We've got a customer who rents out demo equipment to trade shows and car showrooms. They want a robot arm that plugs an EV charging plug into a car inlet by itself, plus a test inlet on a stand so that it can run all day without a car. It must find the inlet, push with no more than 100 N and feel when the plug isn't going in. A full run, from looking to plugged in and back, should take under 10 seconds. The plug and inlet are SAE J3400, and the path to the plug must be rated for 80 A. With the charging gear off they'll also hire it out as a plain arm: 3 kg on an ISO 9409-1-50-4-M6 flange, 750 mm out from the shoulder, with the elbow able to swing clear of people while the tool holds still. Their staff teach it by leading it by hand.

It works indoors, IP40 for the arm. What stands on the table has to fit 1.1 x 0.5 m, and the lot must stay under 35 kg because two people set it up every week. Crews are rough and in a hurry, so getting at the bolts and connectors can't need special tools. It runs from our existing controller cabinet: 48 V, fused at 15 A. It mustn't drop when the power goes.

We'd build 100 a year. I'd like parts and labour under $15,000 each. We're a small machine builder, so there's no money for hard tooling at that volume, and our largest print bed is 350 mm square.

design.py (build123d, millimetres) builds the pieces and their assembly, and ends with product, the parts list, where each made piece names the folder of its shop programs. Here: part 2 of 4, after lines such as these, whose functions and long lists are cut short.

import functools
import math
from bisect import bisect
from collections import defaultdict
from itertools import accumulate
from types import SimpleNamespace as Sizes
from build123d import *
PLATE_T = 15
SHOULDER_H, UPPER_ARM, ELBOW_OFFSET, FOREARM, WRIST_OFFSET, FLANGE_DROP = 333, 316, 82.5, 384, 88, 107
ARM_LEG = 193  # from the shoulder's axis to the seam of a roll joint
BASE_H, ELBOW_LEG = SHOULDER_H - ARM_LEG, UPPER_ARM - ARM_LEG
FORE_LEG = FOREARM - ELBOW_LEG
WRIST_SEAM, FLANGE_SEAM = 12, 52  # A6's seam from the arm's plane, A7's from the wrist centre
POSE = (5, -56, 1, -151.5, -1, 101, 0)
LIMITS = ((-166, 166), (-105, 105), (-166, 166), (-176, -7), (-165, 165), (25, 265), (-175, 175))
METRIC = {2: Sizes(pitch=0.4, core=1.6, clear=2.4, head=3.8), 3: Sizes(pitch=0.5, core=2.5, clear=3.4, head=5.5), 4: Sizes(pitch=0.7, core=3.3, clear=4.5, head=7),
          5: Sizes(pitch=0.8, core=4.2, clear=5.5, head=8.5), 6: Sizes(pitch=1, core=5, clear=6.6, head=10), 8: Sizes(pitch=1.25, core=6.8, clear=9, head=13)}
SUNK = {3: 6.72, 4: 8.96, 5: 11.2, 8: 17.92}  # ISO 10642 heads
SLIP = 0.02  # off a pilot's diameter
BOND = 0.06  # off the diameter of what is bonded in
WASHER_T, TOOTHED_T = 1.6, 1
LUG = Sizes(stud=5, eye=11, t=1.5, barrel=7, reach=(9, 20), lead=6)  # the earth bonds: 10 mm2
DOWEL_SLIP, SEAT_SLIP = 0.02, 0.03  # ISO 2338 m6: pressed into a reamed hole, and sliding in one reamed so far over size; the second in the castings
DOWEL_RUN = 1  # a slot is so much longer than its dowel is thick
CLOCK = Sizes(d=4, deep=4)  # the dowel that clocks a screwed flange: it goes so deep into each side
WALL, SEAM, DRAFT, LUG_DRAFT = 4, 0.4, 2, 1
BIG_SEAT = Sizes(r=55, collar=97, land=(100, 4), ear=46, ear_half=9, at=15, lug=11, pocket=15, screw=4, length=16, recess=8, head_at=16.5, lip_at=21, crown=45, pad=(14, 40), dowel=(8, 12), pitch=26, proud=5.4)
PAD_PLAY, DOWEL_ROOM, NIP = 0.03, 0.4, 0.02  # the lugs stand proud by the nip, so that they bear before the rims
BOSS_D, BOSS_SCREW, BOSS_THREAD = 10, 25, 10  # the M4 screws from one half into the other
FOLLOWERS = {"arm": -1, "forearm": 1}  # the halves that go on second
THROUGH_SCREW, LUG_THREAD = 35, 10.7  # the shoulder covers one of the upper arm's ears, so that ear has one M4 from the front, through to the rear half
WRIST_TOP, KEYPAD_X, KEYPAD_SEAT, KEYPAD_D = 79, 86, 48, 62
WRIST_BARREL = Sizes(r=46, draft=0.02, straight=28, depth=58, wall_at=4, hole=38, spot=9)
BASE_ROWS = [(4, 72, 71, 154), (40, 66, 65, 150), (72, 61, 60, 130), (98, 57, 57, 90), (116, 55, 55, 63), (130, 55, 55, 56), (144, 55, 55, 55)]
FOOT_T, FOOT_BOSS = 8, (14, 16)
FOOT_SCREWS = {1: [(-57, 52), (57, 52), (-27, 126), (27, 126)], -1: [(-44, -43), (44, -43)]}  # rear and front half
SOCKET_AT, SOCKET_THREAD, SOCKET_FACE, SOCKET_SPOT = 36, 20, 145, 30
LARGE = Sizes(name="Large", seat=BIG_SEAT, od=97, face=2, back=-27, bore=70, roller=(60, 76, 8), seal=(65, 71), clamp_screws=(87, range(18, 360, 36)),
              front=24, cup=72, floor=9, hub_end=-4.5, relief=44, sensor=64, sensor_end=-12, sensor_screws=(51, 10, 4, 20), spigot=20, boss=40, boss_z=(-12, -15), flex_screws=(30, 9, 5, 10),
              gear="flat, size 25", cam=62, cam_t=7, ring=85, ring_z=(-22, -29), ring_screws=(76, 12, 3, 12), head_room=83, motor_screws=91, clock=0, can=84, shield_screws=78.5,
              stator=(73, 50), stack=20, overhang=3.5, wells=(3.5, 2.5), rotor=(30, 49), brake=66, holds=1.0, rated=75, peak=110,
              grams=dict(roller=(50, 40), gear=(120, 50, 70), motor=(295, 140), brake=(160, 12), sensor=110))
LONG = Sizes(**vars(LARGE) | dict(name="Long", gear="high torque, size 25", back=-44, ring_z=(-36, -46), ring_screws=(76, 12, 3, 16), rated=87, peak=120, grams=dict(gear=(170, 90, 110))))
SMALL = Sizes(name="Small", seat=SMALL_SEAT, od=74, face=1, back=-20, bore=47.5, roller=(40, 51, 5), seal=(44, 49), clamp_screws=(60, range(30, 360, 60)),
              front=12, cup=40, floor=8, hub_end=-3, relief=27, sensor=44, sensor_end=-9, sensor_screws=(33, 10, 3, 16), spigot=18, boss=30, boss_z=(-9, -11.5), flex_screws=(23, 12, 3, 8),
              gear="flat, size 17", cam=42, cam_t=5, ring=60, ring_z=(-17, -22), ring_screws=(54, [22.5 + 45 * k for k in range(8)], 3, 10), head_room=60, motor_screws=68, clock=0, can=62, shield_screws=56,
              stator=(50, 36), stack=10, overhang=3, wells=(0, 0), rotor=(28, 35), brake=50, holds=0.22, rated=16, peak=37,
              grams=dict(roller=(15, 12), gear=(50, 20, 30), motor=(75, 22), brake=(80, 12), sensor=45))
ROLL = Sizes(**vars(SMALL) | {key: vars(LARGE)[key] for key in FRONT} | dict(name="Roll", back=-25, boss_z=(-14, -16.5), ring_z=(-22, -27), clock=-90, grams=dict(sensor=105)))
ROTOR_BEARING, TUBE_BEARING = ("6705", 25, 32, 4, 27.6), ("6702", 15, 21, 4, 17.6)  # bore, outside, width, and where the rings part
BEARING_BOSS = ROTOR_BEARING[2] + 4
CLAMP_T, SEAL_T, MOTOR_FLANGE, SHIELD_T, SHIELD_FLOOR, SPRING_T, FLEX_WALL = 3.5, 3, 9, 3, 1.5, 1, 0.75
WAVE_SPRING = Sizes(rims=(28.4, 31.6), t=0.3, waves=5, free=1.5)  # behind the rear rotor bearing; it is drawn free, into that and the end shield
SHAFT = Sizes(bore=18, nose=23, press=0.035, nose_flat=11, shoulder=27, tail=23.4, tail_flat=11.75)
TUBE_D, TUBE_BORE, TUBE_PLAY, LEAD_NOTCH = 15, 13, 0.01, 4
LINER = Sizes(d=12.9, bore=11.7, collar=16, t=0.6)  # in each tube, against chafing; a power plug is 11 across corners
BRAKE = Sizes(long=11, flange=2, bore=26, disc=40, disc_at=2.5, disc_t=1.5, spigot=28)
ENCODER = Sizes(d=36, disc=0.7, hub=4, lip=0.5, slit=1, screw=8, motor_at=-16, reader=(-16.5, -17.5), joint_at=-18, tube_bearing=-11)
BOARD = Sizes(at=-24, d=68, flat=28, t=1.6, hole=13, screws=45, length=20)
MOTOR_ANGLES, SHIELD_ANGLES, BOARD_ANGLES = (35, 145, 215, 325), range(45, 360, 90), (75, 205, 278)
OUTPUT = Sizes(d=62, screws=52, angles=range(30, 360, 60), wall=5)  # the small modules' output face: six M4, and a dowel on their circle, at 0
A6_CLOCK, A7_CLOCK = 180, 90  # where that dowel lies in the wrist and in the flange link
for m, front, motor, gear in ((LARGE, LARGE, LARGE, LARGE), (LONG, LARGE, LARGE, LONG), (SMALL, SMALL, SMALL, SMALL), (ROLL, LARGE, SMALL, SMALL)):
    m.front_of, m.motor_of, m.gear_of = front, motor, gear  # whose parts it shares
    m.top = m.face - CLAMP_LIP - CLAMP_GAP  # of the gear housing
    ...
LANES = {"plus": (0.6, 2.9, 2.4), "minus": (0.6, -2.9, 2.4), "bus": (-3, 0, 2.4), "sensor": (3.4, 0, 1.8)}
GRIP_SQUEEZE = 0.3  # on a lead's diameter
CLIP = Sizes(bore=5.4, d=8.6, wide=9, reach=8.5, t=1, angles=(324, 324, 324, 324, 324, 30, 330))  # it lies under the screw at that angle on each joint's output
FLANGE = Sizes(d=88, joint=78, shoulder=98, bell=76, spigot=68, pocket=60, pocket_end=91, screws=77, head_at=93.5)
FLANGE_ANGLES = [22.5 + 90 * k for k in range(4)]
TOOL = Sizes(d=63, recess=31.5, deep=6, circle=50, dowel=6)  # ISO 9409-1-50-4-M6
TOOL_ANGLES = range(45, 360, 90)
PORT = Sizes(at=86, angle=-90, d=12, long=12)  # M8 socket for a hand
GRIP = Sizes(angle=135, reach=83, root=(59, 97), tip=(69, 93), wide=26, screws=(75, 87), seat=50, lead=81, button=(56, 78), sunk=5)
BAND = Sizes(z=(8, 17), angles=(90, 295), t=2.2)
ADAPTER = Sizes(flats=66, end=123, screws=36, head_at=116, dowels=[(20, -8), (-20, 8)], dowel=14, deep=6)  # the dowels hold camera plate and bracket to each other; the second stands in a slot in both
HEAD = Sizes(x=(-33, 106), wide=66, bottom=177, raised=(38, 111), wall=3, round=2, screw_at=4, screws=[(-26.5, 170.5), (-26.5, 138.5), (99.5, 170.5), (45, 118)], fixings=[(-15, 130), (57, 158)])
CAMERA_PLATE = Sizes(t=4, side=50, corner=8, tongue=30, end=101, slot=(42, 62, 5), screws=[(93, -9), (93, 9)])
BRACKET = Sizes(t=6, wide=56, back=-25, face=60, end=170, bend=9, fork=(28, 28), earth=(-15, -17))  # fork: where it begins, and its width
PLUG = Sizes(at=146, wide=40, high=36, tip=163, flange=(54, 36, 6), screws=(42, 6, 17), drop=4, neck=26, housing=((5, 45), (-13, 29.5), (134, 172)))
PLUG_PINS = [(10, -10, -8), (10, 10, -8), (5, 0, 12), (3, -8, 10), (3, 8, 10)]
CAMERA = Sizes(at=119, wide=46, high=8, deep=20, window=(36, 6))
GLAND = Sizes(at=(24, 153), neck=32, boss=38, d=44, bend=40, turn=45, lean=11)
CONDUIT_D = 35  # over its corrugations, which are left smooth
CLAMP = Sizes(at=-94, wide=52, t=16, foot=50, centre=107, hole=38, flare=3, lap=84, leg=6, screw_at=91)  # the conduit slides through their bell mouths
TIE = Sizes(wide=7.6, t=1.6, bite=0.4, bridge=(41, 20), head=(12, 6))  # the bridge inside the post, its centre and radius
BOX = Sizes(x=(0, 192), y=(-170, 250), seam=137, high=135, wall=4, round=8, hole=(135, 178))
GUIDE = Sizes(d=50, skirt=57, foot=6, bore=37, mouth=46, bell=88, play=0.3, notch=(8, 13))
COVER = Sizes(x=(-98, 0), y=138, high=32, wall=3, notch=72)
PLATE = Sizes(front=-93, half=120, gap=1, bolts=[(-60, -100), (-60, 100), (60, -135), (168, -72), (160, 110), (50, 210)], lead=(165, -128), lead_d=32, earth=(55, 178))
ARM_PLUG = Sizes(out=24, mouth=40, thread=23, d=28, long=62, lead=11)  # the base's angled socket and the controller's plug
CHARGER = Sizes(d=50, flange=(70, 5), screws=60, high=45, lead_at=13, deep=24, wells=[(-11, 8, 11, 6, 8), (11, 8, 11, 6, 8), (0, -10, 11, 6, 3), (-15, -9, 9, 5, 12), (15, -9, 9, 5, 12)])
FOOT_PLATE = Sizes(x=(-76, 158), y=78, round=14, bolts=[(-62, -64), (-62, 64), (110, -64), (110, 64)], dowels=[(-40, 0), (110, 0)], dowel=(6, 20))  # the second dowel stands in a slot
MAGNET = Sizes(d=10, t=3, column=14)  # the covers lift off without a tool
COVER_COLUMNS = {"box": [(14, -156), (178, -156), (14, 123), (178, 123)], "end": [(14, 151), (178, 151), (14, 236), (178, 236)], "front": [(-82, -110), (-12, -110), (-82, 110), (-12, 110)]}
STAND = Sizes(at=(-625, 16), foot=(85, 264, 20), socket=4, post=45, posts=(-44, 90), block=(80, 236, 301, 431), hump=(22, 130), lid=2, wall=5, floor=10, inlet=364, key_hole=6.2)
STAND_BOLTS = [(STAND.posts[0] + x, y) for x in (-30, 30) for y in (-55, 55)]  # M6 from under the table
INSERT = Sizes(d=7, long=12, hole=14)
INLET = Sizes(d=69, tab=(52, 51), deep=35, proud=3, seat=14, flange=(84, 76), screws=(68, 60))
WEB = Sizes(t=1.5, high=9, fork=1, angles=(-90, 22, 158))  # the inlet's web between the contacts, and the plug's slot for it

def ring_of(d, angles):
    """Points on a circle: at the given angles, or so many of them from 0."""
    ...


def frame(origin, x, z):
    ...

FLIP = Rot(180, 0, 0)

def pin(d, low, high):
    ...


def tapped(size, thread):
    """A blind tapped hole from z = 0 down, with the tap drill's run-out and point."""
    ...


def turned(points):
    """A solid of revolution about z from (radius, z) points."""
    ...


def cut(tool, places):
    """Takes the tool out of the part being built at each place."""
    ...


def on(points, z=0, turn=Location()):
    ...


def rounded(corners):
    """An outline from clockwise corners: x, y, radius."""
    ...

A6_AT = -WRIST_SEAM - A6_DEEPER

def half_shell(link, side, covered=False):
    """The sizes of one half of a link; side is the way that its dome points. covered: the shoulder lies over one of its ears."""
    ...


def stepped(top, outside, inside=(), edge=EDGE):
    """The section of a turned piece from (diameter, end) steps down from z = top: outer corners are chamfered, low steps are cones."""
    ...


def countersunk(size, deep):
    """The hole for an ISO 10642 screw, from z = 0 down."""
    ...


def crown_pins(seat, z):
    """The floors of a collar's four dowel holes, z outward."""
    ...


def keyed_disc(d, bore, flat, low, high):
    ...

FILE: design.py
def make_stator(m):
    (od, bore), end = m.stator, m.stack_end - m.overhang
    return turned(stepped(m.stack_top + m.overhang, [(od - 3, m.stack_top), (od - BOND, m.stack_end), (od - 3, end)], [(bore + 3, m.stack_top), (bore, m.stack_end), (bore + 3, end)]))


def make_rotor(m):
    """Where the windings lie in wells, the magnet ring overhangs its hub and clears the bearings' bosses."""
    (bore, od), (top, end) = m.rotor, m.rotor_seat
    inside = [(BEARING_BOSS + 2, top), (bore, end), (BEARING_BOSS + 2, m.stack_end)] if any(m.wells) else [(bore, end)]
    return turned(stepped(m.stack_top, [(od, m.stack_end)], inside))


def make_tube_liner(m):
    end = m.tube[1] - ENCODER.lip
    return turned(stepped(m.floor + LINER.t, [(LINER.collar, m.floor), (LINER.d, end)], [(LINER.bore, end)]))


def make_board_grip():
    """A rubber plug with a hole for each lead, slit to its rim so that the leads lie in from the side."""
    with BuildPart() as grip:
        add(turned(stepped(BOARD.t + 1, [(BOARD.hole + 2.5, BOARD.t), (BOARD.hole + 0.1, 0), (BOARD.hole + 1.6, -0.8)])))
        for x, y, d in LANES.values():
            lane = Pos(x, y) * Rot(0, 0, math.degrees(math.atan2(y, x)))
            cut(pin(d - GRIP_SQUEEZE, -10, 10) + Solid.make_box(10, 0.2, 20, Plane((0, -0.1, -10))), [lane])
    return grip.part


def make_lead_clip():
    """Closed on the leads, its eye toward -x. Band, lining and both tabs are drawn as one"""
    c = CLIP
    with BuildPart() as clip:
        with BuildSketch():
            Circle(c.wide / 2)
            Rectangle(c.reach, c.wide, align=(Align.MAX, Align.CENTER))
            Circle(METRIC[4].clear / 2, mode=Mode.SUBTRACT)
        extrude(amount=c.t)
        with BuildSketch(Plane.XZ):
            with Locations((-c.reach, c.d / 2)):
                Circle(c.d / 2)
                Circle(c.bore / 2, mode=Mode.SUBTRACT)
        extrude(amount=c.wide / 2, both=True)
    return clip.part


def make_wave_spring():
    w = WAVE_SPRING
    middle, swing = (SPRING_T - w.t) / 2, (w.free - w.t) / 2
    with BuildPart() as spring:
        rims = [Edge.make_spline([Vector(x, y, middle + swing * math.cos(k * math.pi / 4)) for k, (x, y) in enumerate(ring_of(d, 8 * w.waves))], periodic=True) for d in w.rims]
        add(Solid.extrude(Face.make_surface_from_curves(*rims), (0, 0, w.t)))
    return spring.part


def board_screws():
    """Seen from the output."""
    return [(x, -y) for x, y in ring_of(BOARD.screws, BOARD_ANGLES)]


def make_brake_body(m):
    b, rear = BRAKE, m.end - BRAKE.long
    outside = [(b.spigot - SLIP, m.end), (m.can, m.end - b.flange), (m.brake, rear)]
    inside = [(b.bore, m.end - b.disc_at + 0.1), (b.disc + 1, m.end - b.disc_at - b.disc_t - 0.1), (b.bore, rear)]
    with BuildPart() as body:
        add(turned(stepped(m.end + 1, outside, inside)))
        cut(pin(METRIC[3].clear, -b.flange, 0), on(ring_of(m.shield_screws, SHIELD_ANGLES), m.end))
        cut(pin(3, 0, 6.5), on(board_screws(), rear))
    return body.part


def make_brake_disc(m):
    return keyed_disc(BRAKE.disc, ROTOR_BEARING[1] - 0.1, SHAFT.tail_flat + 0.05, m.end - BRAKE.disc_at - BRAKE.disc_t, m.end - BRAKE.disc_at)


def clamp_screw(bore):
    """The seat of the screw across an encoder ring's slit, z out of it."""
    return Pos(bore / 2 + 2.8, 3.5, ENCODER.disc + ENCODER.hub / 2) * Rot(-90, 0, 0)


def clamp_thread(bore):
    seat = clamp_screw(bore)
    return [{"male": False, "d": 2, "pitch": METRIC[2].pitch, "from": point(seat, (0, 0, -4)), "to": point(seat, (0, 0, -ENCODER.screw - 1))}]


def encoder_ring(bore, hub, lip=False):
    """An etched target disc on a slit hub, which one M2 draws shut."""
    e, top = ENCODER, ENCODER.disc + ENCODER.hub
    inside = [(bore - 1.8, top - e.lip)] * lip + [(bore, 0)]
    with BuildPart() as ring:
        add(turned(stepped(top, [(hub, e.disc), (e.d, 0)], inside)))
        with Locations((0, 0, 0)):
            Box(e.d, e.slit, top, align=(Align.MIN, Align.CENTER, Align.MIN), mode=Mode.SUBTRACT)
        cut(pin(METRIC[2].clear, -3.5, 0) + pin(2, -20, 0) + Solid.make_box(10, e.hub, 20, Plane((-2.1, -e.hub / 2, 0))), [clamp_screw(bore)])
    return ring.part


def make_motor_encoder_ring():
    return encoder_ring(SHAFT.tail, 34.4)


def make_output_encoder_ring():
    return encoder_ring(TUBE_D, 26.6, lip=True)


def make_encoder_board():
    """From the brake's front face."""
    with BuildPart() as board:
        with BuildSketch(Plane.XY.offset(ENCODER.reader[0])):
            Circle(BOARD.screws / 2 + 4)
            Circle(TUBE_D / 2 + 1, mode=Mode.SUBTRACT)
        extrude(amount=ENCODER.reader[1] - ENCODER.reader[0])
        add([place * pin(5.5, BOARD.at, -BRAKE.long) for place in on(board_screws())])
        cut(pin(3.2, BOARD.at, 0), on(board_screws()))
    return board.part


# ---------------------------------------------------------------- screws
def socketed(profile, top, key, deep):
    with BuildPart() as screw:
        add(turned(profile))
        with BuildSketch(Plane.XY.offset(top)):
            RegularPolygon(key / 2, 6, major_radius=False)
        extrude(amount=-deep, mode=Mode.SUBTRACT)
    return screw.part


def shank(size, length):
    return [(0, -length), (0.4 * size, -length), (size / 2, 0.1 * size - length)]


def make_cap_screw(size, length):
    r = METRIC[size].head / 2
    return socketed([*shank(size, length), (size / 2, 0), (r, 0), (r, 0.9 * size), (r - 0.1 * size, size), (0, size)], size, {2: 1.5, 3: 2.5, 4: 3, 5: 4, 6: 5}[size], 0.55 * size)


def make_sunk_screw(size, length):
    r = SUNK[size] / 2
    return socketed([*shank(size, length), (size / 2, size / 2 - r), (r, 0), (0, 0)], 0, {3: 2, 4: 2.5, 5: 3, 8: 5}[size], 0.44 * size)


def make_button_screw(length):
    return socketed([*shank(8, length), (4, 0), (7, 0), (7, 0.7), (6.35, 1.8), (4.9, 3.3), (3, 4.4), (0, 4.4)], 4.4, 5, 2.6)


def make_tapping_screw(d, length):
    r, high = {2.9: (2.75, 2.4), 3.5: (3.3, 2.9)}[d]
    with BuildPart() as screw:
        add(turned([(0, -length), (0.3, -length), (d / 2, 0.8 * d - length), (d / 2, 0), (r, 0), (r, 0.58 * high), (0.65 * r, high), (0, high)]))
        with BuildSketch(Plane.XY.offset(high)):
            Rectangle(r, 0.7)
            Rectangle(0.7, r)
        extrude(amount=-0.55 * high, mode=Mode.SUBTRACT)
    return screw.part


def make_washer():
    return pin(16, 0, WASHER_T) - pin(8.4, 0, WASHER_T)


def make_toothed_washer():
    return pin(2 * LUG.stud, 0, TOOTHED_T) - pin(LUG.stud + 0.3, 0, TOOTHED_T)


def make_dowel(d, long):
    r = d / 2
    return turned([(0, 0), (0.8 * r, 0), (r, 0.2 * r), (r, long - 0.2 * r), (0.8 * r, long), (0, long)])


def make_magnet():
    return pin(MAGNET.d, 0, MAGNET.t)


def make_insert():
    return pin(INSERT.d, -INSERT.long, 0) - pin(6, -INSERT.long, 0)


def make_earth_terminal():
    """A crimped ring terminal, its barrel toward -x."""
    with BuildPart() as terminal:
        with BuildSketch():
            Circle(LUG.eye / 2)
            Rectangle(LUG.reach[0] + 2, LUG.barrel - 2, align=(Align.MAX, Align.CENTER))
            Circle(LUG.stud / 2 + 0.15, mode=Mode.SUBTRACT)
        extrude(amount=LUG.t)
        add(Pos(0, 0, LUG.barrel / 2 + 0.1) * Rot(0, -90, 0) * pin(LUG.barrel, *LUG.reach))
    return terminal.part


# ================================================================ flange link and wrist fittings
A7_FACE, FLANGE_DOWEL = FLANGE_SEAM + SMALL.front, Pos(FLANGE.screws / 2, 0, FLANGE.joint)


def radial(angle, z, r=FLANGE.d / 2):
    """A frame on a cylinder, z outward."""
    return Rot(0, 0, angle) * Pos(r, 0, z) * Rot(0, 90, 0)


def flange_body_section():
    inside = [(FLANGE.spigot, A7_FACE + OUTPUT.wall), (SMALL.cup, A7_FACE), (OUTPUT.d, A7_FACE - 6), (FLANGE.bell, FLANGE_SEAM + SEAM)]
    return stepped(FLANGE.joint, [(FLANGE.d, FLANGE_SEAM + SEAM)], inside)


def make_flange_body():
    with BuildPart() as body:
        add(turned(flange_body_section()))
        cut(pin(METRIC[4].clear, 0, OUTPUT.wall), on(ring_of(OUTPUT.screws, 6), A7_FACE))
        cut(tapped(4, 10.5), on(ring_of(FLANGE.screws, FLANGE_ANGLES), FLANGE.joint))
        cut(pin(CLOCK.d + DOWEL_SLIP, 0, OUTPUT.wall), on(ring_of(OUTPUT.screws, [A7_CLOCK]), A7_FACE))
        cut(pin(CLOCK.d, -CLOCK.deep, 0), [FLANGE_DOWEL])
        cut(pin(3, -11, 1), [radial(GRIP.angle, GRIP.screws[0])])
    return body.part


def tool_flange_section():
    outside = [(TOOL.d - SLIP, FLANGE.shoulder), (FLANGE.d, FLANGE.joint), (FLANGE.spigot - SLIP, FLANGE.joint - 2)]
    return stepped(FLANGE_DROP, outside, [(TOOL.recess, FLANGE_DROP - TOOL.deep), (20, FLANGE.pocket_end), (FLANGE.pocket, FLANGE.joint - 2)])


def make_tool_flange():
    with BuildPart() as flange:
        add(turned(tool_flange_section()))
        cut(tapped(6, 9), on(ring_of(TOOL.circle, TOOL_ANGLES), FLANGE_DROP))
        cut(pin(TOOL.dowel, -7, 0), [Pos(TOOL.circle / 2, 0, FLANGE_DROP)])
        cut(pin(CLOCK.d + DOWEL_SLIP, 0, CLOCK.deep + 1), [FLANGE_DOWEL])
        cut(pin(METRIC[4].clear, FLANGE.joint, FLANGE.head_at) + pin(8, FLANGE.head_at, FLANGE.shoulder), on(ring_of(FLANGE.screws, FLANGE_ANGLES)))
        for d, angle, z in ((8, PORT.angle, PORT.at), (3, GRIP.angle, GRIP.screws[1]), (3.4, GRIP.angle, GRIP.lead)):
            cut(pin(d, -17.5, 1), [radial(angle, z)])
    return flange.part


def make_tool_socket():
    return turned(stepped(PORT.long, [(PORT.d, 3), (PORT.d - 2, 0), (8, -12)]))


def grip_outline(inset=0, x=(FLANGE.d / 2 - 4, GRIP.reach), corner=4):
    """The grip seen from its side, or the part of it between two radii."""
    edge = lambda k, at: GRIP.root[k] + (GRIP.tip[k] - GRIP.root[k]) * (at - FLANGE.d / 2) / (GRIP.reach - FLANGE.d / 2) + inset * (1 - 2 * k)
    with BuildSketch(Plane.XZ, mode=Mode.PRIVATE) as outline:
        Polygon((x[0], edge(0, x[0])), (x[1], edge(0, x[1])), (x[1], edge(1, x[1])), (x[0], edge(1, x[0])), align=None)
        fillet(outline.vertices() if inset else outline.vertices().group_by(Axis.X)[-1], corner)
    return outline.sketch


def make_grip():
    """The handle by which the arm is led and taught, along x."""
    with BuildPart() as grip:
        extrude(grip_outline(), amount=GRIP.wide / 2, both=True)
        chamfer(grip.faces().filter_by(Plane.XZ).edges(), 1.2)
        add(pin(FLANGE.d, 0, FLANGE_DROP) + pin(200, 0, GRIP.root[0] + 1.5), mode=Mode.SUBTRACT)
        cut(extrude(grip_outline(2.8, (GRIP.button[0] - 0.2, GRIP.button[1] + 0.2), 4.2), amount=GRIP.sunk, both=True, mode=Mode.PRIVATE), [Pos(0, way * GRIP.wide / 2) for way in (1, -1)])
        cut(pin(METRIC[3].clear, 0, GRIP.seat) + pin(6, GRIP.seat, 90), [radial(0, z, 0) for z in GRIP.screws])
        cut(pin(3.4, 0, GRIP.button[0] + 8), [radial(0, GRIP.lead, 0)])
        cut(pin(4, -GRIP.wide / 2, GRIP.wide / 2), [Pos(GRIP.button[0] + 7, 0, GRIP.lead) * Rot(90, 0, 0)])
    return grip.part


def make_grip_button():
    with BuildPart() as button:
        extrude(grip_outline(3, GRIP.button, 4), amount=GRIP.sunk / 2 + 0.5, both=True)
        fillet(button.faces().filter_by(Plane.XZ).edges(), 1)
    return button.part


def make_keypad():
    with BuildPart() as pad:
        add(turned([(0, -6), (KEYPAD_SEAT / 2 - 1.5, -6), (KEYPAD_SEAT / 2 - 1.5, 0), (KEYPAD_D / 2, 0), (KEYPAD_D / 2 - 1, 1.6), (0, 2.4)]))
        with BuildSketch(Plane.XY.offset(1)):  # four keys round a middle one
            Circle(11)
            Circle(10, mode=Mode.SUBTRACT)
            with PolarLocations(21, 4, 45):
                Rectangle(21, 2)
        extrude(amount=3, mode=Mode.SUBTRACT)
    return pad.part


def make_wrist_band():
    with BuildPart() as band:
        with BuildSketch(Plane.XZ.rotated((0, 0, BAND.angles[0]))):
            low, high = ((WRIST_BARREL.r - WRIST_BARREL.draft * z, z) for z in BAND.z)
            Polygon(low, (low[0] + BAND.t, low[1]), (high[0] + BAND.t, high[1]), high, align=None)
        revolve(axis=Axis.Z, revolution_arc=BAND.angles[1] - BAND.angles[0])
    return band.part


SOCKET_MOUTH = Pos(-ARM_PLUG.mouth, 0, ARM_PLUG.out) * Rot(0, -90, 0)


def make_base_socket():
    """Its angled head swivels, and is set to point along the foot box."""
    a = ARM_PLUG
    with BuildPart() as socket:
        add(turned(stepped(a.out + 13, [(26, 0), (SOCKET_THREAD, -12)])))
        add(SOCKET_MOUTH * turned(stepped(0, [(a.thread, -12), (24, -a.mouth)])))
        cut(pin(19, -10, 0), [SOCKET_MOUTH])
        add([SOCKET_MOUTH * place * pin(1.6, -11, -2) for place in on(ring_of(12, 8))])
        with Locations(SOCKET_MOUTH * Pos(9.5, 0, -6)):  # key
            Box(2, 2.5, 10)
    return socket.part


def make_controller_plug():
    a = ARM_PLUG
    with BuildPart() as plug:
        add(turned(stepped(a.long - 10, [(20, a.long - 22), (25, 12), (a.d, -10)])))
        add(pin(a.thread, -10, 0), mode=Mode.SUBTRACT)
    return plug.part


# ================================================================ plug head
PAD_END = ADAPTER.end + CAMERA_PLATE.t
PLUG_AXIS = Pos(BRACKET.face, 0, PLUG.at) * frame((0, 0, 0), (0, 1, 0), (1, 0, 0))  # z along the plug, y down
PLUG_SCREWS = [(x * PLUG.screws[0] / 2, y) for x in (1, -1) for y in PLUG.screws[1:]]
SHELL_FIXINGS = [Pos(x, BRACKET.wide / 2, z) * Rot(-90, 0, 0) for x, z in HEAD.fixings]


def make_head_adapter():
    with BuildPart() as adapter:
        with BuildSketch(Plane.XY.offset(FLANGE_DROP)):
            RegularPolygon(ADAPTER.flats / 2, 8, major_radius=False, rotation=22.5)
        extrude(amount=ADAPTER.end - FLANGE_DROP)
        add(pin(TOOL.recess - SLIP, FLANGE_DROP - TOOL.deep + 1, FLANGE_DROP))
        cut(pin(METRIC[6].clear, FLANGE_DROP, ADAPTER.head_at) + pin(11, ADAPTER.head_at, ADAPTER.end), on(ring_of(TOOL.circle, TOOL_ANGLES)))
        cut(pin(TOOL.dowel + DOWEL_SLIP, 0, 7), [Pos(TOOL.circle / 2, 0, FLANGE_DROP)])
        cut(tapped(4, 9), on(ring_of(ADAPTER.screws, 4), ADAPTER.end))
        cut(pin(CLOCK.d, -ADAPTER.deep, 0), on(ADAPTER.dowels, ADAPTER.end))
    return adapter.part


def head_slot():
    """The centres of the ends of the second dowel's slot, which points at the first dowel."""
    first, second = (Vector(*p) for p in ADAPTER.dowels)
    return [second + (first - second).normalized() * way * DOWEL_RUN / 2 for way in (1, -1)]


def head_dowel_seats(t):
    """A round hole and a slot for the adapter's dowels, through a plate from z = 0 up."""
    with BuildPart() as seats:
        with BuildSketch():
            with Locations(ADAPTER.dowels[0]):
                Circle((CLOCK.d + DOWEL_SLIP) / 2)
            SlotCenterPoint(ADAPTER.dowels[1], head_slot()[0], CLOCK.d + DOWEL_SLIP)
        extrude(amount=t)
    return seats.part


def camera_plate_corners(grow=0):
    c = CAMERA_PLATE
    a, b, end = c.side / 2 + grow, c.tongue / 2 + grow, c.end + grow
    return [(end, b, 3), (end, -b, 3), (a, -b, 2), (a, -a, c.corner - 1), (-a, -a, c.corner), (-a, a, c.corner), (a, a, c.corner - 1), (a, b, 2)]


def make_camera_plate():
    """It is clamped between adapter and bracket, so that camera and plug keep their places to each other."""
    c = CAMERA_PLATE
    with BuildPart() as plate:
        with BuildSketch(Plane.XY.offset(ADAPTER.end)):
            add(rounded(camera_plate_corners()))
            with Locations(((c.slot[0] + c.slot[1]) / 2, 0)):
                SlotOverall(c.slot[1] - c.slot[0], c.slot[2], mode=Mode.SUBTRACT)
        extrude(amount=c.t)
        cut(pin(METRIC[4].clear, 0, c.t), on(ring_of(ADAPTER.screws, 4), ADAPTER.end))
        cut(head_dowel_seats(c.t), [Pos(0, 0, ADAPTER.end)])
        cut(countersunk(3, c.t), on(c.screws, PAD_END))
    return plate.part


def make_plug_bracket():
    b = BRACKET
    with BuildPart() as bracket:
        with BuildSketch(Plane.XZ) as side:
            Polygon((b.back, PAD_END), (b.face, PAD_END), (b.face, b.end), (b.face - b.t, b.end), (b.face - b.t, PAD_END + b.t), (b.back, PAD_END + b.t), align=None)
            fillet(side.vertices().sort_by_distance((b.face - b.t, PAD_END + b.t))[0], b.bend)
            fillet(side.vertices().sort_by_distance((b.face + 5, PAD_END - 5))[0], b.bend + b.t)
        extrude(amount=b.wide / 2, both=True)
        with BuildSketch(Plane.XY.offset(PAD_END).shift_origin((b.fork[0], 0, PAD_END))):
            RectangleRounded(2 * b.face, b.fork[1], 4, align=(Align.MIN, Align.CENTER))
        extrude(amount=b.end - PAD_END, mode=Mode.SUBTRACT)
        cut(countersunk(4, b.t), on(ring_of(ADAPTER.screws, 4), PAD_END + b.t))
        cut(head_dowel_seats(b.t), [Pos(0, 0, PAD_END)])
        cut(pin(4, -b.t, 0), [PLUG_AXIS * place for place in on(PLUG_SCREWS)])
        cut(pin(LUG.stud, 0, b.t), [Pos(*b.earth, PAD_END)])
        cut(tapped(3, 6), SHELL_FIXINGS)
    return bracket.part


def plug_outline(grow=0):
    """SAE J3400: two power pins side by side over the earth and signal pins; y is down."""
    with BuildSketch(mode=Mode.PRIVATE):
        with BuildLine():
            r, top, low = 10 + grow, -PLUG.high / 2 + 10, 13 + grow
            for centre, radius in (((-PLUG.wide / 2 + 10, top), r), ((PLUG.wide / 2 - 10, top), r), ((0, PLUG.high / 2 - 13), low)):
                CenterArc(centre, radius, 0, 360)
        hull = make_hull()
    return hull


def web(grow, low, high):
    with BuildPart() as arms:
        with BuildSketch(Plane.XY.offset(low)):
            with Locations(*[Pos(0, WEB.fork) * Rot(0, 0, angle) for angle in WEB.angles]):
                Rectangle(PLUG.wide / 2 + 2, WEB.t + 2 * grow, align=(Align.MIN, Align.CENTER))
        extrude(amount=high - low)
    return arms.part

def make_plug():
    """Nose, flange and a sealed back housing, in which a clamp holds the cores."""
    long, (xs, ys, zs) = PLUG.tip - BRACKET.face, PLUG.housing
    with BuildPart() as plug:
        extrude(plug_outline(), amount=long)
        fillet(plug.faces().sort_by(Axis.Z)[-1].edges(), 4)
        with BuildSketch(Plane.XY.shift_origin((0, PLUG.drop))):
            RectangleRounded(*PLUG.flange[:2], 4)
        extrude(amount=PLUG.flange[2])
        with BuildSketch(Plane.XY.shift_origin((0, PLUG.drop + 1))):
            RectangleRounded(PLUG.neck, PLUG.flange[1] - 2, 4)
        extrude(amount=xs[1] - BRACKET.face)
        with BuildSketch(Plane.XY.offset(xs[0] - BRACKET.face)):
            with Locations((ys[0], zs[0] - PLUG.at)):
                RectangleRounded(ys[1] - ys[0], zs[1] - zs[0], 2, align=Align.MIN)
        extrude(amount=xs[1] - xs[0])
        add(PLUG_GLAND * pin(GLAND.boss, -6, 0))
        cut(pin(GLAND.neck, -13, 0), [PLUG_GLAND])
        cut(pin(METRIC[4].clear, 0, PLUG.flange[2]), on(PLUG_SCREWS))
        with BuildSketch(Plane.YZ):  # the notch over the shorter lower lobe
            Polygon((1, long), (4, long - 10), (7, long - 10), (11, long - 3), (20, long - 3), (20, long), align=None)
        extrude(amount=PLUG.wide, both=True, mode=Mode.SUBTRACT)
        add(web(1, long - WEB.high - 1, long), mode=Mode.SUBTRACT)
        for d, x, y in PLUG_PINS:
            cut(pin(d + 0.4, long - 30, long), [Pos(x, y)])
    return plug.part


def camera_threads():
    return [(y, x - HEAD.x[1] + HEAD.wall) for x, y in CAMERA_PLATE.screws]


def make_camera():
    c = CAMERA
    with BuildPart() as camera:
        Box(c.wide, c.high, c.deep, align=(Align.CENTER, Align.CENTER, Align.MAX))
        with BuildSketch():
            SlotOverall(*c.window)
        extrude(amount=HEAD.wall - 0.5)
        cut(pin(4, 1.8, 4), on(ring_of(c.window[0] - c.window[1], 2)))
        cut(pin(3, 0, 5), [Pos(x, c.high / 2, z) * Rot(90, 0, 0) for x, z in camera_threads()])
    return camera.part


CAMERA_AT = Pos(HEAD.x[1] - HEAD.wall, 0, CAMERA.at) * frame((0, 0, 0), (0, 1, 0), (1, 0, 0))
GLAND_AT = Pos(GLAND.at[0], HEAD.wide / 2 + 0.2, GLAND.at[1]) * Rot(-90, 0, 0)
PLUG_GLAND = PLUG_AXIS.inverse() * GLAND_AT
ELBOW_FITTING = GLAND_AT * Rot(0, 0, 90 + GLAND.lean)
ELBOW_MOUTH = Pos(GLAND.bend, 0, 4) * Rot(0, GLAND.turn, 0) * Pos(-GLAND.bend, 0)
HEAD_SCREWS = [Pos(x, HEAD.screw_at, z) * Rot(-90, 0, 0) for x, z in HEAD.screws]


def head_block(inset):
    h = HEAD
    with BuildPart() as block:
        with BuildSketch(Plane.XZ) as side:
            back, front, top, high, low = h.x[0] + inset, h.x[1] - inset, ADAPTER.end + inset, h.raised[1] + inset, h.bottom - inset
            Polygon((back, top), (h.raised[0] + inset, top), (h.raised[0] + inset, high), (front, high), (front, low), (back, low), align=None)
            fillet([v for v in side.vertices() if (v.X, v.Y) != (h.raised[0] + inset, top)], h.round if inset == 0 else 0.5)
        extrude(amount=h.wide / 2 - inset, both=True)
        if inset == 0:
            chamfer(block.faces().filter_by(Plane.XZ).edges(), 1)
    return block.part


def head_half(side):
    h, c = HEAD, CAMERA
    with BuildPart() as half:
        add(head_block(0))
        add(head_block(h.wall), mode=Mode.SUBTRACT)
        add([place * pin(9, -h.screw_at - h.wide / 2 + 1, h.wide / 2 - h.screw_at - 1) for place in HEAD_SCREWS])
        with BuildSketch(Plane(CAMERA_AT)):
            SlotOverall(c.window[0] + 0.8, c.window[1] + 0.8)
        extrude(amount=h.wall, both=True, mode=Mode.SUBTRACT)
        with BuildSketch(Plane.XY.offset(ADAPTER.end)):
            add(rounded(camera_plate_corners(0.3)))
        extrude(amount=CAMERA_PLATE.t, mode=Mode.SUBTRACT)
        cut(extrude(plug_outline(0.4), amount=h.x[1], mode=Mode.PRIVATE), [PLUG_AXIS])
        split(bisect_by=Plane.XZ, keep=Keep.BOTTOM if side > 0 else Keep.TOP)
        if side > 0:
            cut(pin(3.3, -h.screw_at, 0) + pin(6.2, 0, h.wide), HEAD_SCREWS)
            cut(pin(GLAND.boss + 0.6, -h.wall - 1, 1), [GLAND_AT])
            add([place * pin(10, 0, h.wall) for place in SHELL_FIXINGS])
            cut(countersunk(3, 6), [place * Pos(0, 0, (h.wide - BRACKET.wide) / 2) for place in SHELL_FIXINGS])
        else:
            cut(pin(2.3, -16, 0), HEAD_SCREWS)
    return half.part


def make_head_shell_near():
    return head_half(-1)


def make_head_shell_far():
    return head_half(1)


CHARGER_SCREWS = [(x * CHARGER.screws / 2, y * CHARGER.screws / 2) for x in (1, -1) for y in (1, -1)]


def make_charger_socket():
    """The conduit's lower end, with a clamp on its cores; the charger's lead plugs into it from under the table.
    Each contact stands deep in a well of its own, the earth's longest; the small wells hold the signals and the camera's link."""
    c, rim = CHARGER, 1 - PLATE_T
    with BuildPart() as socket:
        add(turned(stepped(c.high, [(GLAND.d - 3, c.high - 14), (c.d, rim)])))
        with BuildSketch():
            RectangleRounded(c.flange[0], c.flange[0], 6)
        extrude(amount=c.flange[1])
        cut(pin(METRIC[4].clear, 0, c.flange[1]), on(CHARGER_SCREWS))
        add(pin(CONDUIT_D + 0.5, c.high - 14, c.high), mode=Mode.SUBTRACT)
        for x, y, well, contact, sunk in c.wells:
            cut(pin(well, 0, c.deep) - pin(contact, sunk, c.deep), [Pos(x, y, rim)])
    return socket.part


def make_conduit_elbow():
    with BuildPart() as elbow:
        add(turned(stepped(4, [(GLAND.d, 0), (GLAND.neck, -12)], [(GLAND.neck - 6, -12)])))
        with BuildSketch(Plane.XY.offset(4)):
            Circle(GLAND.boss / 2)
            Circle(GLAND.neck / 2 - 3, mode=Mode.SUBTRACT)
        revolve(axis=Axis((GLAND.bend, 0, 4), (0, 1, 0)), revolution_arc=GLAND.turn)
        add(ELBOW_MOUTH * turned(stepped(14, [(GLAND.d - 4, 0)], [(CONDUIT_D + 0.5, 2), (GLAND.neck - 6, 0)])))
    return elbow.part


# ================================================================ conduit clamps: y away from the tube's axis, z along it
CLAMP_SCREWS = [Pos(way * (CLAMP.wide + CLAMP.hole) / 4, CLAMP.screw_at, CLAMP.t / 2) for way in (1, -1)]


def tie_outline(grow):
    """The link's round and the post's bridge, with the straights between them."""
    (high, r), big = TIE.bridge, BIG_SEAT.r
    lean = math.degrees(math.asin((big - r) / high))
    (right, left), (top_right, top_left) = ring_of(2 * (big + grow), (lean, 180 - lean)), ((x, y + high) for x, y in ring_of(2 * (r + grow), (lean, 180 - lean)))
    with BuildSketch(mode=Mode.PRIVATE) as outline:
        with BuildLine():
            ThreePointArc(left, (0, -big - grow), right)
            Line(right, top_right)
            ThreePointArc(top_right, (0, high + r + grow), top_left)
            Line(top_left, left)
        make_face()
    return outline.sketch


def conduit_way():
    r, flare, z = CLAMP.hole / 2, CLAMP.flare, CLAMP.t / 2
    return Pos(0, CLAMP.centre) * turned([(0, -z), (r + flare, -z), (r, flare - z), (r, z - flare), (r + flare, z), (0, z)])


def make_clamp_post():
    c = CLAMP
    with BuildPart() as post:
        with BuildSketch():
            with Locations((0, c.foot)):
                Rectangle(c.wide, c.centre - c.foot, align=(Align.CENTER, Align.MIN))
            Circle(BIG_SEAT.r + BOND / 2, mode=Mode.SUBTRACT)
        extrude(amount=c.t / 2, both=True)
        add(conduit_way(), mode=Mode.SUBTRACT)
        with Locations(*[(way * c.wide / 2, c.lap, c.t / 2) for way in (1, -1)]):
            Box(c.wide - c.hole, 30, 2 * c.leg, align=(Align.CENTER, Align.MIN, Align.CENTER), mode=Mode.SUBTRACT)
        with Locations((0, c.centre, c.t / 2)):
            Box(c.wide, 16, 2 * c.leg, mode=Mode.SUBTRACT)
        extrude(tie_outline(TIE.t + 0.8) - tie_outline(0), amount=TIE.wide / 2 + 0.4, both=True, mode=Mode.SUBTRACT)
        cut(pin(2.3, -16, 0), CLAMP_SCREWS)
    return post.part


def make_clamp_cap():
    c = CLAMP
    with BuildPart() as cap:
        with BuildSketch(Plane.XY.offset(c.t / 2)):
            with Locations((0, c.centre)):
                Circle(c.wide / 2)
                Rectangle(c.wide, c.wide, align=(Align.CENTER, Align.MAX), mode=Mode.SUBTRACT)
        extrude(amount=-c.t)
        with Locations(*[(way * c.wide / 2, c.lap + 0.2, c.t / 2) for way in (1, -1)]):
            Box(c.wide - c.hole - 0.4, c.centre - c.lap - 0.2, 2 * c.leg, align=(Align.CENTER, Align.MIN, Align.CENTER))
        Box(c.wide, 400, c.t, mode=Mode.INTERSECT)
        add(conduit_way(), mode=Mode.SUBTRACT)
        cut(pin(3.2, -c.t, 0), CLAMP_SCREWS)
    return cap.part


def make_cable_tie():
    """Drawn tight round the link and over the post's bridge."""
    with BuildPart() as tie:
        extrude(tie_outline(TIE.t - TIE.bite), amount=TIE.wide / 2, both=True)
        with Locations((BIG_SEAT.r + 0.5, 0)):
            Box(TIE.head[1], TIE.head[0], TIE.wide + 3, align=(Align.MIN, Align.CENTER, Align.CENTER))
        extrude(tie_outline(-TIE.bite), amount=TIE.wide, both=True, mode=Mode.SUBTRACT)
    return tie.part


# ================================================================ foot
def plate_corners():
    """Clockwise: x, y, radius."""
    inset = BOX.wall + PLATE.gap
    (x0, x1), (y0, y1) = (BOX.x[0] + inset, BOX.x[1] - inset), (BOX.y[0] + inset, BOX.y[1] - inset)
    return [(x1, y1, 6), (x1, y0, 6), (x0, y0, 6), (x0, -PLATE.half, 10), (PLATE.front, -PLATE.half, 6), (PLATE.front, PLATE.half, 6), (x0, PLATE.half, 10), (x0, y1, 6)]


CHARGER_HOLES = [(BOX.hole[0] + x, BOX.hole[1] + y) for x, y in CHARGER_SCREWS]


def make_base_plate():
    with BuildPart() as plate:
        extrude(rounded(plate_corners()), amount=PLATE_T)
        for d, points in ((8, FOOT_PLATE.bolts), (FOOT_PLATE.dowel[0], FOOT_PLATE.dowels), (11, PLATE.bolts), (PLATE.lead_d, [PLATE.lead]), (LUG.stud, [PLATE.earth]),
                          (CHARGER.d + 0.4, [BOX.hole]), (4, CHARGER_HOLES)):
            cut(pin(d, 0, PLATE_T), on(points))
        r = SUNK[5] / 2  # steel screws, on which the covers' magnets hold
        cut(turned([(0, 0), (r, 0), (2.5, 2.5 - r), (2.5, -PLATE_T), (0, -PLATE_T)]), on(sum(COVER_COLUMNS.values(), []), PLATE_T))
    return plate.part


FOOT_HOLES = [(z, x) for x, z in FOOT_SCREWS[1] + FOOT_SCREWS[-1]]


def foot_plate_corners():
    (x0, x1), y, r = FOOT_PLATE.x, FOOT_PLATE.y, FOOT_PLATE.round
    return [(x0, y, r), (x1 - 30, y, r), (x1, 22, r), (x1, -22, r), (x1 - 30, -y, r), (x0, -y, r)]


def make_foot_plate():
    with BuildPart() as plate:
        extrude(rounded(foot_plate_corners()), amount=FOOT_T)
        cut(pin(METRIC[8].clear, 0, FOOT_T), on(FOOT_PLATE.bolts))
        cut(countersunk(5, FOOT_T), on(FOOT_HOLES, 0, FLIP))
        with BuildSketch():
            with Locations(FOOT_PLATE.dowels[0]):
                Circle((FOOT_PLATE.dowel[0] + DOWEL_SLIP) / 2)
            with Locations(FOOT_PLATE.dowels[1]):
                SlotCenterToCenter(DOWEL_RUN, FOOT_PLATE.dowel[0] + DOWEL_SLIP)
        extrude(amount=FOOT_T, mode=Mode.SUBTRACT)
    return plate.part


def hood(x, y, high, wall, r):
    """A box with round edges that is open below."""
    with BuildPart() as part:
        for inset, mode in ((0, Mode.ADD), (wall, Mode.SUBTRACT)):
            block = Solid.make_box(x[1] - x[0] - 2 * inset, y[1] - y[0] - 2 * inset, high - inset, Plane((x[0] + inset, y[0] + inset, 0)))
            add(block.fillet(r - inset, block.edges().group_by(Axis.Z)[1] + block.edges().group_by(Axis.Z)[2]), mode=mode)
    return part.part


def add_columns(points, top):
    """Columns down to the base plate, each with a pocket for a magnet."""
    add([place * pin(MAGNET.column, PLATE_T, top) for place in on(points)])
    cut(pin(MAGNET.d + 0.3, 0, MAGNET.t + 0.3), on(points, PLATE_T))


def foot_box(part):
    with BuildPart() as box:
        add(hood(BOX.x, BOX.y, BOX.high, BOX.wall, BOX.round))
        split(bisect_by=Plane.XZ.offset(-BOX.seam - (0.15 if part == "end" else -0.15)), keep=Keep.BOTTOM if part == "end" else Keep.TOP)
        for x, y in COVER_COLUMNS[part]:  # a web from each column to the wall
            with Locations((x + math.copysign(6, x - BOX.x[1] / 2), y, PLATE_T + 20)):
                Box(12, 3, BOX.high - PLATE_T - 24, align=(Align.CENTER, Align.CENTER, Align.MIN))
        add_columns(COVER_COLUMNS[part], BOX.high - 1)
        if part == "end":
            with BuildSketch(Plane.XY.offset(BOX.high)):
                with Locations((BOX.hole[0], BOX.seam)):
                    SlotCenterToCenter(2 * (BOX.hole[1] - BOX.seam), GUIDE.d + 2 * GUIDE.play, rotation=90)
            extrude(amount=-BOX.wall, mode=Mode.SUBTRACT)
        else:
            with BuildSketch(Plane.YZ):  # the opening for base and plates
                edge = [(PLATE.half + 12, 0), (PLATE.half + 12, COVER.high - COVER.wall), *((w + 1.5, max(y + PLATE_T, COVER.high - COVER.wall)) for y, w, _, _ in BASE_ROWS[:5])]
                Polygon(*edge, *[(-y, z) for y, z in edge[::-1]], align=None)
            extrude(amount=BOX.round, mode=Mode.SUBTRACT)
            with BuildSketch(Plane.XY.offset(BOX.high)):
                Ellipse(BASE_ROWS[4][3] + 2, BIG_SEAT.r + 1.5)
            extrude(amount=-20, mode=Mode.SUBTRACT)
    return box.part


def make_foot_box():
    return foot_box("box")


def make_foot_box_end():
    return foot_box("end")


def make_conduit_guide():
    """It goes on the conduit with the charger's socket, and stands on that socket's flange; z is the floor's."""
    g, low, shoulder, tongue = GUIDE, PLATE_T + CHARGER.flange[1], PLATE_T + CHARGER.high, BOX.hole[1] - BOX.seam - GUIDE.play / 2
    flare, under = (g.mouth - g.bore) / 2, BOX.high - BOX.wall
    with BuildPart() as guide:
        with BuildSketch(Plane.XY.offset(low)):
            RectangleRounded(CHARGER.flange[0], CHARGER.flange[0], 6)
        extrude(amount=g.foot)
        add(pin(g.skirt, low, shoulder) + pin(g.d, shoulder, BOX.high))
        with BuildSketch(Plane.YZ):  # the tongue, on a bracket that prints without support
            Polygon((0, BOX.high), (-tongue, BOX.high), (-tongue, under), (0, under - tongue), align=None)
        extrude(amount=g.d / 2, both=True)
        with BuildSketch(Plane.XZ):
            with BuildLine():
                room, throat = CHARGER.d / 2 + 0.5, (g.bore / 2, BOX.high - math.sqrt(flare * (2 * g.bell - flare)))
                Polyline(rim := (g.mouth / 2, BOX.high), (0, BOX.high), (0, low), (room, low), (room, shoulder - 7), (g.bore / 2, shoulder + 7), throat)
                TangentArc(throat, rim, tangent=(0, 1))
            make_face()
        revolve(axis=Axis.Z, mode=Mode.SUBTRACT)
        fillet(guide.edges().filter_by(GeomType.CIRCLE).group_by(Axis.Z)[-1].sort_by(SortBy.RADIUS)[0], 1)
        cut(pin(METRIC[4].clear, 0, g.foot), on(CHARGER_SCREWS, low))
        with Locations((0, 0, low)):  # for the earth lead
            Box(CHARGER.flange[0], *g.notch, align=(Align.MAX, Align.CENTER, Align.MIN), mode=Mode.SUBTRACT)
    return guide.part


def make_front_cover():
    c = COVER
    with BuildPart() as cover:
        add(hood((c.x[0], c.x[1] + 20), (-c.y, c.y), c.high, c.wall, BOX.round))
        split(bisect_by=Plane.YZ.offset(c.x[1] - 0.3), keep=Keep.BOTTOM)
        add_columns(COVER_COLUMNS["front"], c.high - 1)
        add(pin(2 * c.notch, 0, c.high), mode=Mode.SUBTRACT)
    return cover.part


# ================================================================ inlet stand, from the middle of its front on the floor
POSTS = [(STAND.posts[0], way * STAND.posts[1]) for way in (1, -1)]
POST_Z = (STAND.foot[2] - STAND.socket, STAND.block[2])
INLET_AT = Pos(0, 0, STAND.inlet) * frame((0, 0, 0), (0, -1, 0), (1, 0, 0))  # z out of the face, y down
INLET_SCREWS = [(x * INLET.screws[0] / 2, y * INLET.screws[1] / 2) for x in (1, -1) for y in (1, -1)]
BACK_SCREWS = [(y * (STAND.hump[1] / 2 - 8), z) for y in (1, -1) for z in (STAND.block[2] + STAND.floor + 2, STAND.block[3] - STAND.wall - 2)]


def make_stand_foot():
    deep, wide, high = STAND.foot
    with BuildPart() as foot:
        with BuildSketch(Plane.XY.shift_origin((STAND.posts[0], 0))):
            RectangleRounded(deep, wide, 8)
        extrude(amount=high)
        fillet(foot.faces().sort_by(Axis.Z)[-1].edges(), 3)
        with Locations(*on(POSTS, high)):
            Box(STAND.post + 0.4, STAND.post + 0.4, 2 * STAND.socket, mode=Mode.SUBTRACT)
        cut(countersunk(8, high), on(POSTS, 0, FLIP))
        cut(pin(INSERT.d - 0.06, 0, INSERT.hole), on(STAND_BOLTS))
    return foot.part


def post_outline():
    """Slot-10 profile, 45 x 45."""
    a = STAND.post / 2
    side = [(a - 2, -a), (a, 2 - a), (a, -5), (a - 4, -5), (a - 4, -10), (a - 7.5, -10), (9, -4), (9, 4), (a - 7.5, 10), (a - 4, 10), (a - 4, 5), (a, 5)]
    return [(x * c - y * s, x * s + y * c) for c, s in ((1, 0), (0, 1), (-1, 0), (0, -1)) for x, y in side]


def make_stand_post():
    long = POST_Z[1] - POST_Z[0]
    with BuildPart() as post:
        with BuildSketch():
            Polygon(*post_outline(), align=None)
        extrude(amount=long)
        cut(tapped(8, 18), [FLIP, Pos(0, 0, long)])
    return post.part


def inlet_outline(grow=0):
    with BuildSketch(mode=Mode.PRIVATE) as outline:
        Circle(INLET.d / 2 + grow)
        RectangleRounded(INLET.tab[0] + 2 * grow, INLET.tab[1] + grow, 6 + grow, align=(Align.CENTER, Align.MAX))
    return outline.sketch


def make_inlet_block():
    (deep, wide, low, high), s = STAND.block, STAND
    with BuildPart() as block:
        with BuildSketch(Plane.XY.offset(low)):
            RectangleRounded(deep, wide, 6, align=(Align.MAX, Align.CENTER))
        extrude(amount=high - low)
        fillet(block.faces().sort_by(Axis.Z)[-1].edges(), 3)
        with Locations((-s.wall, 0, low + s.floor)):
            Box(deep, wide - 2 * s.wall - 4, high - low - s.floor - s.wall, align=(Align.MAX, Align.CENTER, Align.MIN), mode=Mode.SUBTRACT)
        posts = [Pos(-deep, y, z) * Rot(0, -90, 0) for y, z in BACK_SCREWS]
        add([place * pin(9, 1 - deep, 0) for place in posts])
        cut(pin(2.3, -13, 0), posts)
        bosses = [INLET_AT * place for place in on(INLET_SCREWS, -INLET.seat, FLIP)]
        add([place * pin(8, 1 - INLET.seat, 0) for place in bosses])
        cut(pin(2.3, -11, 0), bosses)
        cut(extrude(inlet_outline(0.3), amount=-INLET.seat, mode=Mode.PRIVATE), [INLET_AT])
        cut(pin(METRIC[8].clear, low, low + s.floor) + pin(s.key_hole, high - s.wall, high), on(POSTS))
    return block.part


def make_inlet_back():
    (deep, _, low, high), (out, wide) = STAND.block, STAND.hump
    with BuildPart() as back:
        with BuildSketch(Plane.YZ.offset(-deep)):
            with Locations((0, (low + high) / 2)):
                RectangleRounded(wide, high - low, 4)
        extrude(amount=-out)
        with BuildSketch(Plane.YZ.offset(-deep)):
            with Locations((0, (low + high) / 2)):
                RectangleRounded(STAND.block[1] - 10, high - low - 8, 3)
        extrude(amount=-STAND.lid)
        cut(pin(3.3, 0, 4) + pin(6.2, 4, out), [Pos(-deep, y, z) * Rot(0, -90, 0) for y, z in BACK_SCREWS])
    return back.part


def make_inlet():
    with BuildPart() as inlet:
        extrude(Pos(0, 0, INLET.proud) * inlet_outline(), amount=-INLET.proud - INLET.seat)
        with BuildSketch(Plane.XY.offset(-INLET.seat)):
            RectangleRounded(*INLET.flange, 5)
        extrude(amount=-4)
        add(pin(56, -INLET.deep - 15, -INLET.seat))
        cut(pin(3.3, -4, 0), on(INLET_SCREWS, -INLET.seat))
        add(Pos(0, 0, INLET.proud) * turned([(0, 0), (29, 0), (23, -7), (0, -7)]), mode=Mode.SUBTRACT)
        extrude(plug_outline(0.8), amount=-INLET.deep - 1, mode=Mode.SUBTRACT)
        add([Pos(x, y) * pin(d - 1, -INLET.deep - 2, -12) for d, x, y in PLUG_PINS])
        add(web(0, -INLET.deep - 2, WEB.high - INLET.deep))
    return inlet.part


# ================================================================ where each copy goes
FLOOR, STAND_AT, ARM_FOOT = Location(), Pos(*STAND.at), Pos(0, 0, PLATE_T) * Rot(0, 0, 180)
LINKS = ["base", "shoulder", "upper arm", "elbow", "forearm root", "forearm", "wrist", "flange"]
REACHES = [Pos(0, 0, BASE_H), Pos(0, 0, ARM_LEG) * Rot(-90, 0, 0), Rot(90, 0, 0) * Pos(0, 0, ARM_LEG), Pos(ELBOW_OFFSET, 0, ELBOW_LEG) * Rot(90, 0, 0),
           Pos(-ELBOW_OFFSET, 0, 0) * Rot(-90, 0, 0) * Pos(0, 0, ELBOW_LEG), Pos(0, 0, FORE_LEG) * Rot(90, 0, 0), Pos(WRIST_OFFSET, 0, 0) * Rot(90, 0, 0)]
TURNED = list(accumulate((reach * Rot(0, 0, angle) for reach, angle in zip(REACHES, POSE)), lambda a, b: a * b, initial=ARM_FOOT))  # each link, on its own axis
HALF_TURN, UPRIGHT, ALONG = Rot(0, 0, 180), frame((0, 0, 0), (0, -1, 0), (-1, 0, 0)), frame((0, 0, 0), (0, 1, 0), (1, 0, 0))
SHELLS = [ARM_FOOT * UPRIGHT, TURNED[1] * Pos(0, 0, ARM_LEG) * UPRIGHT, TURNED[2] * frame((0, 0, 0), (0, 0, 1), (-1, 0, 0)), TURNED[3] * Pos(0, 0, ELBOW_LEG) * ALONG,
          TURNED[4] * Pos(-ELBOW_OFFSET, 0, 0) * Rot(90, 0, 0) * ALONG, TURNED[5] * Pos(0, 0, FORE_LEG) * ALONG, TURNED[6], TURNED[7]]
SEATED = [Location(), HALF_TURN, Location(), Location(), HALF_TURN, Pos(0, 0, A6_AT) * Rot(0, 0, A6_CLOCK), Pos(0, 0, FLANGE_SEAM) * Rot(0, 0, A7_CLOCK)]
AXES = [Sizes(name=f"A{k + 1}", m=m, on=LINKS[k], moves=LINKS[k + 1], rotor=f"A{k + 1} rotor", middle=sum(LIMITS[k]) / 2, fixed=TURNED[k] * REACHES[k] * SEATED[k], turned=TURNED[k + 1] * SEATED[k])
        for k, m in enumerate((LONG, LONG, LARGE, LARGE, ROLL, SMALL, SMALL))]
HAND = TURNED[7]
for axis, angle in zip(AXES, CLIP.angles):  # the clip lies under one of the sensor's screws, or on a small module under one that holds the next link
    axis.ring = (axis.m.sensor_screws[:2], axis.m.floor) if axis.m.front_of is LARGE else ((OUTPUT.screws, OUTPUT.angles), axis.m.front + OUTPUT.wall)
    axis.clip = axis.turned * Rot(0, 0, angle) * Pos(axis.ring[0][0] / 2, 0, axis.ring[1])
PLATE_EARTH, HEAD_EARTH = Pos(*PLATE.earth, PLATE_T) * HALF_TURN, HAND * Pos(*BRACKET.earth, PAD_END + BRACKET.t) * Rot(0, 0, -90)
BASE_SOCKET = SHELLS[0] * Pos(0, SOCKET_AT, SOCKET_FACE)
CLAMPS = [SHELLS[k] * frame((0, CLAMP.at, 0), (1, 0, 0), (0, 1, 0)) for k in (3, 4)]
# A following half takes one dowel of each pair, and the other is left out
UNPINNED = [(SHELLS[link] * place).position for link, kind in ((1, "arm"), (2, "arm"), (5, "forearm")) for seat in half_shell(kind, FOLLOWERS[kind]).seats for place in seat.spare]
PLACES, BODIES, JOINS = defaultdict(list), defaultdict(list), []
UP, DOWN = (0, 0, 1), (0, 0, -1)


def point(place, p=(0, 0, 0)):
    return [round(v, 3) for v in (place * Pos(*p)).position]


def heading(place, way=UP):
    return [round(v, 6) for v in ((place * Pos(*way)).position - place.position).normalized()]


def fit(name, body, *places):
    """Notes copies of a piece on a body, and gives their names."""
    copies = [f"{name}-{len(PLACES[name]) + k}" for k in range(1, len(places) + 1)]
    PLACES[name] += places
    BODIES[body] += copies
    return copies


def step(copies, place, way=UP, travel=120):
    return {"put": copies, "from": heading(place, way), "travel": travel}


def winding(copies, place, *moves):
    return {"put": copies, "path": [[round(v, 3) for v in (place * Pos(*move)).position - place.position] for move in moves]}


def put(name, body, place, way=UP, travel=120):
    return step(fit(name, body, place), place, way, travel)


def screws(name, body, place, spots, travel=100):
    return step(fit(name, body, *[place * spot for spot in spots]), place * spots[0], UP, travel)


def group(name, steps):
    return {"group": name, "steps": steps}


def join(a, b, how):
    JOINS.append([a["put"][0] if isinstance(a, dict) else a, b["put"][0] if isinstance(b, dict) else b, how])


def dowels(size, into, body, place, spots):
    """Presses dowels into a piece."""
    pins = screws("Dowel {}x{}".format(*size), body, place, spots, 30)
    for dowel in pins["put"]:
        join(dowel, into, "press")
    return pins


def output_screws(axis, length, longer):
    """The ring of M4 on a joint's output; the last holds the leads' clip."""
    circle, z = axis.ring
    spots = [spot for spot in on(ring_of(*circle), z) if ((axis.turned * spot).position - axis.clip.position).length > 1]
    return [screws(f"Cap screw M4x{length}", axis.moves, axis.turned, spots, 30), put("Lead clip", axis.moves, axis.clip, travel=30), put(f"Cap screw M4x{longer}", axis.moves, axis.clip * Pos(0, 0, CLIP.t), travel=30)]


def module(axis):
    """Builds a joint module aside: the motor, then the gear, then both together with their boards and leads."""
    m, at, out, e = axis.m, axis.fixed, axis.turned, ENCODER
    kin, drive, gearing = m.front_of, m.motor_of, m.gear_of
    behind, geared = at * Pos(0, 0, m.end) * Rot(0, 0, m.clock), Pos(0, 0, m.ring_z[1] - gearing.ring_z[1])
    rearward, board = behind * Pos(0, 0, -drive.end), behind * Pos(0, 0, BOARD.at) * FLIP
    part = lambda size, name, body, way, place=at: put(f"{size.name} {name}", body, place, way)
    pair = lambda fixed, moving, body, place, way=DOWN, on=axis.on: step([*fit(fixed, on, place), *fit(moving, body, place)], at, way)
    bolts = lambda circle, angles, size, length, body, place, z, turn=FLIP: screws(f"Cap screw M{size}x{length}", body, place, on(ring_of(circle, angles), z, turn))
    ball = lambda bearing, z, body=axis.rotor, on=axis.on: pair(f"Bearing {bearing[0]} outer ring", f"Bearing {bearing[0]} inner ring", body, at * Pos(0, 0, z), on=on)
    clamped = lambda name, body, place, bore: [step(fit(name, body, place), at, DOWN), put(f"Cap screw M2x{e.screw}", body, place * clamp_screw(bore), travel=40)]

    def pinned(collar, body, place, z):
        holes, wanted = crown_pins(m.seat, z), lambda hole: all(((place * hole).position - spare).length > m.seat.dowel[1] for spare in UNPINNED)
        return [dowels(m.seat.dowel, collar, body, place, list(filter(wanted, crown))) for crown in (holes[:2], holes[2:])]

    motor = [can := part(drive, "motor housing", axis.on, UP, rearward), front := ball(ROTOR_BEARING, m.bearing_at), shaft := part(drive, "rotor shaft", axis.rotor, DOWN, rearward),
             wiper := put("Tube seal", axis.rotor, at * Pos(0, 0, m.ring_z[1] + m.cam_t) * FLIP, DOWN), steady := ball(TUBE_BEARING, m.end + e.tube_bearing, axis.moves, axis.rotor),
             kit := pair(f"{drive.name} stator", f"{drive.name} rotor", axis.rotor, rearward), rear := ball(ROTOR_BEARING, m.end + SHIELD_FLOOR + SPRING_T),
             group(f"{axis.name} shield", [part(drive, "end shield", axis.on, UP, rearward), put("Wave spring", axis.on, behind * Pos(0, 0, SHIELD_FLOOR))]), step([f"@{axis.name} shield"], at, DOWN),
             pair(f"{drive.name} brake body", f"{drive.name} brake disc", axis.rotor, rearward), bolts(m.shield_screws, SHIELD_ANGLES, 3, 10, axis.on, behind, -BRAKE.flange),
             *(fast := clamped("Motor encoder ring", axis.rotor, behind * Pos(0, 0, e.motor_at), SHAFT.tail)), cam := part(gearing, "wave generator", axis.rotor, UP, at * geared * Rot(0, 0, m.clock))]
    bearing = [part(m if m is ROLL else kin, "torque sensor", axis.moves, UP, out), rollers := pair(f"{kin.name} roller outer ring", f"{kin.name} roller inner ring", axis.moves, at, UP)]
    gear = [housing := part(m, "gear housing", axis.on, UP), group(f"{axis.name} rollers", bearing), step([f"@{axis.name} rollers"], at), ring := part(kin, "clamp ring", axis.on, UP),
            screws("Sunk screw M3x10", axis.on, at, on(ring_of(*m.clamp_screws), m.face + CLAMP_T)), seal := part(kin, "lip seal", axis.on, UP),
            flange := part(axis if axis.name == "A2" else kin, "output flange", axis.moves, UP, out),
            *(output_screws(axis, m.sensor_screws[3], m.sensor_screws[3]) if kin is LARGE else [bolts(*m.sensor_screws, axis.moves, out, m.floor, Location())]),
            cup := part(gearing, "flexspline", axis.moves, DOWN, out * geared), bolts(*m.flex_screws, axis.moves, out, m.boss_z[1]), part(gearing, "circular spline", axis.on, DOWN, at * geared),
            bolts(*m.ring_screws, axis.on, at, m.ring_z[1]), tube := part(m, "cable tube", axis.moves, DOWN, out), liner := part(m, "tube liner", axis.moves, UP, out),
            step([f"@{axis.name} motor"], at, DOWN), bolts(m.motor_screws, MOTOR_ANGLES, 3, 16, axis.on, at * Rot(0, 0, m.clock), m.back - MOTOR_FLANGE),
            put("Encoder board", axis.on, behind, DOWN), *(slow := clamped("Output encoder ring", axis.moves, behind * Pos(0, 0, e.joint_at) * FLIP * Rot(0, 0, -60), TUBE_D)),
            driver := put("Driver board", axis.on, board), bolts(BOARD.screws, BOARD_ANGLES, 3, BOARD.length, axis.on, board, BOARD.t, Location()), held := put("Board grip", axis.on, board, travel=30),
            *pinned(housing, axis.on, at, -m.seat.at),
            *(pinned(flange, axis.moves, out, m.seat.at) if kin is LARGE else [dowels((CLOCK.d, 2 * CLOCK.deep), flange, axis.moves, out, [Pos(OUTPUT.screws / 2, 0, m.front - CLOCK.deep)])])]
    # The front bearing takes the wave generator's thrust both ways, and is bonded in. The crossed rollers are clamped; their bond cures under the screws and only fills the seats' play.
    # On the bench a fixture takes the module by its dowels, and the output encoder's zero is stored in its board: every link is then built on to that zero.
    # The tube's bond cures with the motor on, so that its bearing centres it. With the encoder rings unclamped, brake and motor draw off for service.
    for a, b in ((kit, can), (kit["put"][1], shaft), (steady, shaft), (tube, flange), (liner, tube), (front, can), (rollers, housing), (rollers["put"][1], flange)):
        join(a, b, "glue")
    for a, b in ((cam, shaft), (front["put"][1], shaft), (rear["put"][1], shaft), (seal, ring), (wiper, shaft), (held, driver)):
        join(a, b, "press")
    for a, b in ((fast[0], shaft), (slow[0], tube)):
        join(a, b, "clamp")
    axis.motor, axis.gear, axis.board = kit["put"], cam["put"] + cup["put"], board
    return [group(f"{axis.name} motor", motor), group(axis.name, gear)]


def shell_screws(link, size, length, places):
    return screws(f"Cap screw M{size.screw}x{length}", LINKS[link], SHELLS[link], [place * Pos(0, 0, size.head_at) for place in places], 60)


def ear_screws(link, seat):
    return shell_screws(link, seat.size, seat.size.length, seat.ears)


def boss_screws(link, half):
    return [shell_screws(link, BIG_SEAT, BOSS_SCREW, half.heads)] if half.heads else []

def split_link(link, kind, names):
    """One half goes on the last joint's collar, the next module is laid into it, and the other half shuts the link."""
    side, at = FOLLOWERS.get(kind, 1), SHELLS[link]
    first, second, shutting = half_shell(kind, -side), half_shell(kind, side), (0, 0, side)
    steps = [*module(AXES[link]), put(names[0], LINKS[link], at, (0, 0, -side))]
    if kind == "wrist":
        steps[-1]["from"] = heading(at)
        steps += output_screws(AXES[5], 10, 12)
    steps += [*(ear_screws(link, seat) for seat in first.seats[:-1]), step([f"@{AXES[link].name}"], at, shutting), ear_screws(link, first.seats[-1]), put(names[1], LINKS[link], at, shutting)]
    return [*steps, *(ear_screws(link, seat) for seat in second.seats), *boss_screws(link, second), *boss_screws(link, first)]


def upper_arm():
    """It leans over the shoulder, so its rear half goes first, slid on along A2 and lowered over the dowels."""
    first, second, at = half_shell("arm", 1), half_shell("arm", -1), SHELLS[2]
    steps = [*module(AXES[2]), winding(fit("Upper arm shell rear", LINKS[2], at), at, (0, 0, BIG_SEAT.proud + DOWEL_ROOM), (120, 0, 0)), shell_screws(2, BIG_SEAT, BIG_SEAT.length, first.seats[1].ears[1:]),
             step(["@A3"], at, DOWN), ear_screws(2, first.seats[0]), put("Arm shell front", LINKS[2], at, DOWN), ear_screws(2, second.seats[0])]
    return [*steps, *(shell_screws(2, BIG_SEAT, length, [ear]) for ear, length in zip(second.seats[1].ears, (BIG_SEAT.length, THROUGH_SCREW))), *boss_screws(2, first)]
